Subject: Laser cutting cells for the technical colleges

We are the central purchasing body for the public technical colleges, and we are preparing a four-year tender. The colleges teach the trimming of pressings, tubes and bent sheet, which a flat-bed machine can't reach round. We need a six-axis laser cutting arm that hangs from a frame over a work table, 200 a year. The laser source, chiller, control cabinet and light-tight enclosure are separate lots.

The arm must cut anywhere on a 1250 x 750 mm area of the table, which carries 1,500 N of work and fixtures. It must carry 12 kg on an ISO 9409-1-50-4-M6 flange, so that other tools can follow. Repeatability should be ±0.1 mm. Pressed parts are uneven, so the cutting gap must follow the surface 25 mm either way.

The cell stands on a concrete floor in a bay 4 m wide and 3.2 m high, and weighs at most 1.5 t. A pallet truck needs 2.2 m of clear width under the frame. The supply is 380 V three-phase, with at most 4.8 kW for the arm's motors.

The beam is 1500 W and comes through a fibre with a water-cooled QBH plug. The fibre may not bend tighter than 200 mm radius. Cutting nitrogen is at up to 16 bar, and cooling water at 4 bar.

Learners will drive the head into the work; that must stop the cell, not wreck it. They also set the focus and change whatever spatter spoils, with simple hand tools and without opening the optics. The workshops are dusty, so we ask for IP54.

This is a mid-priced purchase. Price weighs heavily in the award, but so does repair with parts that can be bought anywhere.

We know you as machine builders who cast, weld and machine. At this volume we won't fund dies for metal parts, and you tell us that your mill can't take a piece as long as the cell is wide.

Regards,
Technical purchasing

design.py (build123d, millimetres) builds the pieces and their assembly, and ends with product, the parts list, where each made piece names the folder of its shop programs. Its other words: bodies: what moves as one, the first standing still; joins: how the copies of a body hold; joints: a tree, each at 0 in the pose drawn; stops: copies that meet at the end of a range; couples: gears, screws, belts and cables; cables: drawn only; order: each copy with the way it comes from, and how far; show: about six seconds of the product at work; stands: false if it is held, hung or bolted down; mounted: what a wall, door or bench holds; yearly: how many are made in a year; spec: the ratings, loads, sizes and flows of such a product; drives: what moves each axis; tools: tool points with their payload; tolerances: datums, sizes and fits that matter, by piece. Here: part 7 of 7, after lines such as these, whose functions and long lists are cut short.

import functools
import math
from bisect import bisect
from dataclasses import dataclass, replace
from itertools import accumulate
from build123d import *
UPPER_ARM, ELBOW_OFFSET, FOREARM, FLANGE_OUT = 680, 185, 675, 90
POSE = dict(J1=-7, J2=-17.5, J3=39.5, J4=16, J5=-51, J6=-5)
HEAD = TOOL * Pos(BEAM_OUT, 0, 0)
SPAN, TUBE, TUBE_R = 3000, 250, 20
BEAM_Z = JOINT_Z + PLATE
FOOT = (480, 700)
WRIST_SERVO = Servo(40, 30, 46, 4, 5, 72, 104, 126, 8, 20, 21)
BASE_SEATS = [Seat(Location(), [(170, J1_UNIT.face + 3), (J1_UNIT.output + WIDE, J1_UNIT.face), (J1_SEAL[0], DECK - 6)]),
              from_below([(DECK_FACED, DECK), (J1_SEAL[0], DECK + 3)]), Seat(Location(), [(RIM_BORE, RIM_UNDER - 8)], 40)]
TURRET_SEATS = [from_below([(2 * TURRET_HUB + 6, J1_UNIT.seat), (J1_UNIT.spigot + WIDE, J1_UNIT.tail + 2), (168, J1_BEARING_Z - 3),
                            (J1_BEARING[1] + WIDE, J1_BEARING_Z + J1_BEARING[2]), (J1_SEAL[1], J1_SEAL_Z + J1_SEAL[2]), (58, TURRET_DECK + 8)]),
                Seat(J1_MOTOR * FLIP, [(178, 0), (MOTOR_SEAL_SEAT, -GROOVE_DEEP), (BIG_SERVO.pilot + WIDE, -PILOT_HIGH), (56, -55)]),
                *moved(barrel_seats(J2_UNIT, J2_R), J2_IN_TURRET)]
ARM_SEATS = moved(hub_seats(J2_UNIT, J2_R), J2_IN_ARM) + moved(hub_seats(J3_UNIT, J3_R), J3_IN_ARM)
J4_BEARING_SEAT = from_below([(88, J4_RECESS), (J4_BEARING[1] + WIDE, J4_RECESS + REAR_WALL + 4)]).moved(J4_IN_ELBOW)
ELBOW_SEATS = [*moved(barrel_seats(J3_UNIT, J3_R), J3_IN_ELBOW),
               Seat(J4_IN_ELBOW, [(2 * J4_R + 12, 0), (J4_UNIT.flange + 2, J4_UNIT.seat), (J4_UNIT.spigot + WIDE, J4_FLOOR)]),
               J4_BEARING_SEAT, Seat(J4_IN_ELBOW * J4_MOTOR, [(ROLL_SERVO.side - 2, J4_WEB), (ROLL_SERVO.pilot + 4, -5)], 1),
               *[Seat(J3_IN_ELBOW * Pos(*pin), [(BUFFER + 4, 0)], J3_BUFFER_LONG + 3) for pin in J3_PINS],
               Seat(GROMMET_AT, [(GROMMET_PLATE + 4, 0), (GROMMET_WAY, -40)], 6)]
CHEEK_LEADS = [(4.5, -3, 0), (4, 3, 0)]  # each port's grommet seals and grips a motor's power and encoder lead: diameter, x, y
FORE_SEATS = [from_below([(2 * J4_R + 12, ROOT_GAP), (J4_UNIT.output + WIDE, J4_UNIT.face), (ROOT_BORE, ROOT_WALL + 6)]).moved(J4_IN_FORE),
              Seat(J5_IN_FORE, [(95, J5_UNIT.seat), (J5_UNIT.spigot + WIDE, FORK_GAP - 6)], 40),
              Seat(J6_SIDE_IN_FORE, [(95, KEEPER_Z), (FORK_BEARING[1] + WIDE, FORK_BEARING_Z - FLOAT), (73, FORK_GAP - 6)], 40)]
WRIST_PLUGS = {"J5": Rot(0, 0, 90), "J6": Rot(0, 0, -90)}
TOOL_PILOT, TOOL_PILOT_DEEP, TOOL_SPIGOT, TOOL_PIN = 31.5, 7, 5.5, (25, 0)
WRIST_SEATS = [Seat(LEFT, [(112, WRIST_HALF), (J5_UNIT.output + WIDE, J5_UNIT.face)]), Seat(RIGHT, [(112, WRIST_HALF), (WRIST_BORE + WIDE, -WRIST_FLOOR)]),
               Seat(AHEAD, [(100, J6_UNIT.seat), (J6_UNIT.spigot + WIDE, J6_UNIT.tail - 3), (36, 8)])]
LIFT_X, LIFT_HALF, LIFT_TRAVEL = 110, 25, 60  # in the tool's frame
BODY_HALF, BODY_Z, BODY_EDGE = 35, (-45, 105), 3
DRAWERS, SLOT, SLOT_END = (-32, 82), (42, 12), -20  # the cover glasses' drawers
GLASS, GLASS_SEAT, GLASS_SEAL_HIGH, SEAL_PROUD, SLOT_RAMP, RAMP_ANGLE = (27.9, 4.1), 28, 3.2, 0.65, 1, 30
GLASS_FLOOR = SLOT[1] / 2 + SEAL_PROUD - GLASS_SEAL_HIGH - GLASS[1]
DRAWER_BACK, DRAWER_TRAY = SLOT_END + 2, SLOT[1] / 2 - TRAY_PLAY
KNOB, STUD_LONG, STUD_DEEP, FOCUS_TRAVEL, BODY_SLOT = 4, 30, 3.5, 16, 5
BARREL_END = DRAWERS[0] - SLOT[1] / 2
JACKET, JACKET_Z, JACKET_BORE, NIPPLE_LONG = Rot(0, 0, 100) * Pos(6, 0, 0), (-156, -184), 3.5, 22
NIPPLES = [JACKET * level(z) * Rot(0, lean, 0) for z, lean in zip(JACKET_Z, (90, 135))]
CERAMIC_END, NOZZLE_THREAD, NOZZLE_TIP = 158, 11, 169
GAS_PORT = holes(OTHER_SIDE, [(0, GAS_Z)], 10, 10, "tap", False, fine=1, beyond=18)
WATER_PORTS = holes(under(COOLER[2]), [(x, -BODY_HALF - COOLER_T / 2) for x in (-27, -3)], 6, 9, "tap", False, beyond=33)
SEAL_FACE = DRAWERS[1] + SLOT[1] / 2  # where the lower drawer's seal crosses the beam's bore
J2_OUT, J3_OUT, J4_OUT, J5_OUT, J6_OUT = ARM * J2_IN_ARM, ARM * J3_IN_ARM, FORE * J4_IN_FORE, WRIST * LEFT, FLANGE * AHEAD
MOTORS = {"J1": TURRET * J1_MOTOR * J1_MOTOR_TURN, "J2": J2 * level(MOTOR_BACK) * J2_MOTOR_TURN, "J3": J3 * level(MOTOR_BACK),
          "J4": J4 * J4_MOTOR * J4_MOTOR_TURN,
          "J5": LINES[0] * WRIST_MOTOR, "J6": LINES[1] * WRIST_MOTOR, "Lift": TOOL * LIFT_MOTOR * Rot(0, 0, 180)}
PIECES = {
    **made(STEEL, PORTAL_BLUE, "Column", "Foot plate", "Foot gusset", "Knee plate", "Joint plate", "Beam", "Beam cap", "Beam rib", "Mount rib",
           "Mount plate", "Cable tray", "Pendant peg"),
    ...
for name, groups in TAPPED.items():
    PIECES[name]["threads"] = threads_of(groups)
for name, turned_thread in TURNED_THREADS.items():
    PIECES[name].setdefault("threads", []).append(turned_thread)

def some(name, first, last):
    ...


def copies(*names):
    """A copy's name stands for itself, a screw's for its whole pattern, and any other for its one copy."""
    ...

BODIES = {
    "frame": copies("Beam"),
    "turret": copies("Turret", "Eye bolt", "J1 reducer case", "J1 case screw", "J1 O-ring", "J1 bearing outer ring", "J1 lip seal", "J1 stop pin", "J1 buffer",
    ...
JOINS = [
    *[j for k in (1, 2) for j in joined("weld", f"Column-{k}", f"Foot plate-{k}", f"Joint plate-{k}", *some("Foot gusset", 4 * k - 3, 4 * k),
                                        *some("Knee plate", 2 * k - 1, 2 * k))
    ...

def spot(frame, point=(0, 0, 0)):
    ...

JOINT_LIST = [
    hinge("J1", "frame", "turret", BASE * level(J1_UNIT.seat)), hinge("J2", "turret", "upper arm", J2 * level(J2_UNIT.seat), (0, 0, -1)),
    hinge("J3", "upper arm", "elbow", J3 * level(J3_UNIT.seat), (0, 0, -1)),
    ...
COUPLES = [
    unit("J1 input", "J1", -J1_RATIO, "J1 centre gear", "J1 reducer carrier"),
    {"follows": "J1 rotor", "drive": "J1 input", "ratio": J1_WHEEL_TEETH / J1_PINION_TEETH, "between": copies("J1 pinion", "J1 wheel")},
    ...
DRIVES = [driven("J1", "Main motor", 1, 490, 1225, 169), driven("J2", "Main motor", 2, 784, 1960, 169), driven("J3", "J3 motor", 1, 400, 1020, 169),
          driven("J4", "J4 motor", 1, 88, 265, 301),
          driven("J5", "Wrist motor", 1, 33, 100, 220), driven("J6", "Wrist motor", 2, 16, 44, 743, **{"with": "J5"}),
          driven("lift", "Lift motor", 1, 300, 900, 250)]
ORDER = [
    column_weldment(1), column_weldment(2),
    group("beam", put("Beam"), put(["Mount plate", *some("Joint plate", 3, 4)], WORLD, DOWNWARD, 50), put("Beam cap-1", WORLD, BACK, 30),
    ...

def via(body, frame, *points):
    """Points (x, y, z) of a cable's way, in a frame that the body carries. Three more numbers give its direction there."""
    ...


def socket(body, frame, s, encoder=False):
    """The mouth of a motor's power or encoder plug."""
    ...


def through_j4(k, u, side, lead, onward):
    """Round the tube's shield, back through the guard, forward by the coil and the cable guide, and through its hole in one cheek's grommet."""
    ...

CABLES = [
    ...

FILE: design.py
    *[through_j4(5 + side, -2.5, side, CHEEK_LEADS[1], via("forearm", MOTORS[j], (2, side * 50, -139), (5, side * 59, -122), (3, side * 50, -109))
                 + socket("forearm", MOTORS[j] * WRIST_PLUGS[j], WRIST_SERVO, True)) for j, side in (("J5", 1), ("J6", -1))],
]

CUT = [(24.8, 5.7, -54.8, 57.3, 5.1, -94.8, 20.7), (19.6, 5.0, -54.2, 57.5, 5.2, -95.1, 21.8), (15.7, 3.0, -52.8, 57.7, 4.0, -96.5, 22.0),
       (13.4, -0.1, -50.9, 58.2, 2.5, -98.7, 21.6), (13.7, -3.9, -48.8, 58.6, 0.2, -101.9, 22.0), (18.2, -7.6, -47.2, 57.9, -4.3, -106.1, 21.7),
       (27.3, -11.2, -46.0, 57.2, -8.0, -110.5, 22.2), (41.3, -13.7, -45.5, 55.2, -12.5, -114.5, 21.8), (55.3, -14.2, -45.4, 53.1, -15.8, -116.3, 21.7),
       (61.4, -13.7, -45.5, 55.2, -12.5, -114.5, 21.8), (60.3, -11.2, -46.0, 57.2, -8.0, -110.5, 22.2), (55.9, -7.6, -47.2, 57.9, -4.3, -106.1, 21.7),
       (49.6, -3.9, -48.8, 58.6, 0.2, -101.9, 22.0), (43.3, -0.1, -50.9, 58.2, 2.5, -98.7, 21.6), (36.8, 3.0, -52.8, 57.7, 4.0, -96.5, 22.0),
       (30.5, 5.0, -54.2, 57.5, 5.2, -95.1, 21.8)]
AXES = [*POSE, "lift"]
SHOW = [{"move": {**dict(zip(AXES, CUT[0])), "lift": -LIFT_TRAVEL / 2}, "seconds": 1.3}, {"move": {"lift": CUT[0][-1]}, "seconds": 0.4},
        *[{"move": dict(zip(AXES, point)), "seconds": 0.2, "steady": True} for point in CUT[1:] + CUT[:1]],
        {"move": {"lift": -LIFT_TRAVEL / 2}, "seconds": 0.3}, {"move": dict.fromkeys(AXES, 0), "seconds": 1.3}]

SPEC = {
    "grams": 1350000,  # an estimate: 170 kg for the arm, 1100 for the portal, 70 for the table, 10 for head and boom
    "size": [SPAN + FOOT[0], None, BEAM_Z + TUBE + 10],
    "volts": 380, "watts": 4800,  # the seven motors together
    "mates": [["Tool flange-1", "PCD 50"]],
    "loads": [{"on": "Tool flange-1", "newtons": 120, "way": [0, 0, -1], "at": spot(J6_OUT, (0, 0, FLANGE_OUT))}, {"on": "Table top-1", "newtons": 1500}],
    "flows": [{"of": "water", "bar": 4, "in": spot(HEAD * WATER_PORTS.places[0], (0, 0, 14)),
               "out": spot(HEAD * WATER_PORTS.places[1], (0, 0, 14)), "bore": 3},
              {"of": "water", "bar": 4, "in": spot(HEAD * NIPPLES[0], (0, 0, NIPPLE_LONG - 2)), "out": spot(HEAD * NIPPLES[1], (0, 0, NIPPLE_LONG - 2)),
               "bore": 3},
              {"of": "nitrogen", "bar": 16, "in": spot(HEAD * GAS_PORT.places[0], (0, 0, 14)), "out": spot(HEAD, (0, 0, NOZZLE_TIP - 1)), "bore": 1.4}],
}


def gauged(*bores):
    """Bores (seat, step) that are held to H7, whose middle is the size as drawn. The first, with its shoulder, is the datum."""
    rows = [(seat.at, seat.steps[k][0], seat.steps[k - 1][1]) for seat, k in bores]
    at, d, top = rows[0]
    return {"general": "ISO 2768-mK", "datums": [spot(at, (d / 2 + 2, 0, top)), spot(at, (d / 2, 0, top - 1.5))],
            "features": [{"at": spot(at, (0, 0, top - 1.5)), "d": d, "size": "JS7", "position": 0.1, "ra": 1.6} for at, d, top in rows]}


def measured(datums, *features):
    return {"general": "ISO 2768-fH", "datums": [list(at) for at in datums], "features": list(features)}


def sealing_face(at):
    return {"at": list(at), "place": 0.02, "ra": 0.8}


TOLERANCES = {
    "Base": gauged((BASE_SEATS[0], 1)),
    "Turret": gauged((TURRET_SEATS[0], 1), (TURRET_SEATS[0], 3), (TURRET_SEATS[1], 1), (TURRET_SEATS[2], 2), (TURRET_SEATS[2], 3)),
    "Upper arm": gauged((ARM_SEATS[0], 1), (ARM_SEATS[2], 1)),
    "Elbow": gauged((ELBOW_SEATS[0], 2), (ELBOW_SEATS[0], 3), (ELBOW_SEATS[2], 2), (J4_BEARING_SEAT, 1)),
    "Forearm": gauged((FORE_SEATS[1], 1), (FORE_SEATS[2], 1), (FORE_SEATS[0], 1)),
    "Wrist": gauged(*[(seat, 1) for seat in WRIST_SEATS]),
    "Tool flange": measured([(TOOL_PIN[0] + 5, 0, FLANGE_OUT), (TOOL_PILOT / 2, 0, FLANGE_OUT - 3)],
                            {"at": [0, 0, FLANGE_OUT - 3], "d": TOOL_PILOT, "size": "H7", "ra": 1.6}),
    # the faces that set the squeeze of the glasses' seals
    "Head body": measured([(BODY_HALF - 8, 0, DRAWERS[1] - SLOT[1] / 2)], sealing_face((BODY_HALF - 8, 0, SEAL_FACE)),
                          sealing_face((BODY_HALF - 8, 0, DRAWERS[0] + SLOT[1] / 2)), sealing_face((BODY_HALF - 8, 0, BODY_Z[0]))),
    "Collimator barrel": measured([(BODY_HALF - 8, 0, BODY_Z[0])], sealing_face((GLASS_SEAT / 2, 0, BARREL_END))),
    "Glass drawer": measured([(BODY_HALF - 8, 0, -DRAWER_TRAY)], sealing_face((GLASS_SEAT / 2 - 1, 0, GLASS_FLOOR))),
}

product = {
    "name": "Gantry-mounted six-axis laser cutting arm",
    "yearly": 200,
    "pieces": PIECES,
    "bodies": BODIES,
    "joins": JOINS,
    "joints": JOINT_LIST,
    "stops": [{"joint": joint, "at": way * travel / 2, "between": copies(*pair)}
              for joint, travel, *pair in (("lift", LIFT_TRAVEL, "Lift block", "Lift rail"), ("focus", FOCUS_TRAVEL, "Focus stud", "Focus plate"))
              for way in (-1, 1)],
    "couples": COUPLES,
    "drives": DRIVES,
    "tools": [{"on": "Tool flange-1", "at": spot(J6_OUT, (0, 0, FLANGE_OUT)), "payload_kg": 12}],
    "cables": CABLES,
    "order": ORDER,
    "stands": False,
    "mounted": some("Anchor", 1, 8) + some("Foot plate", 1, 2),
    "show": SHOW,
    "spec": SPEC,
    "tolerances": TOLERANCES,
}
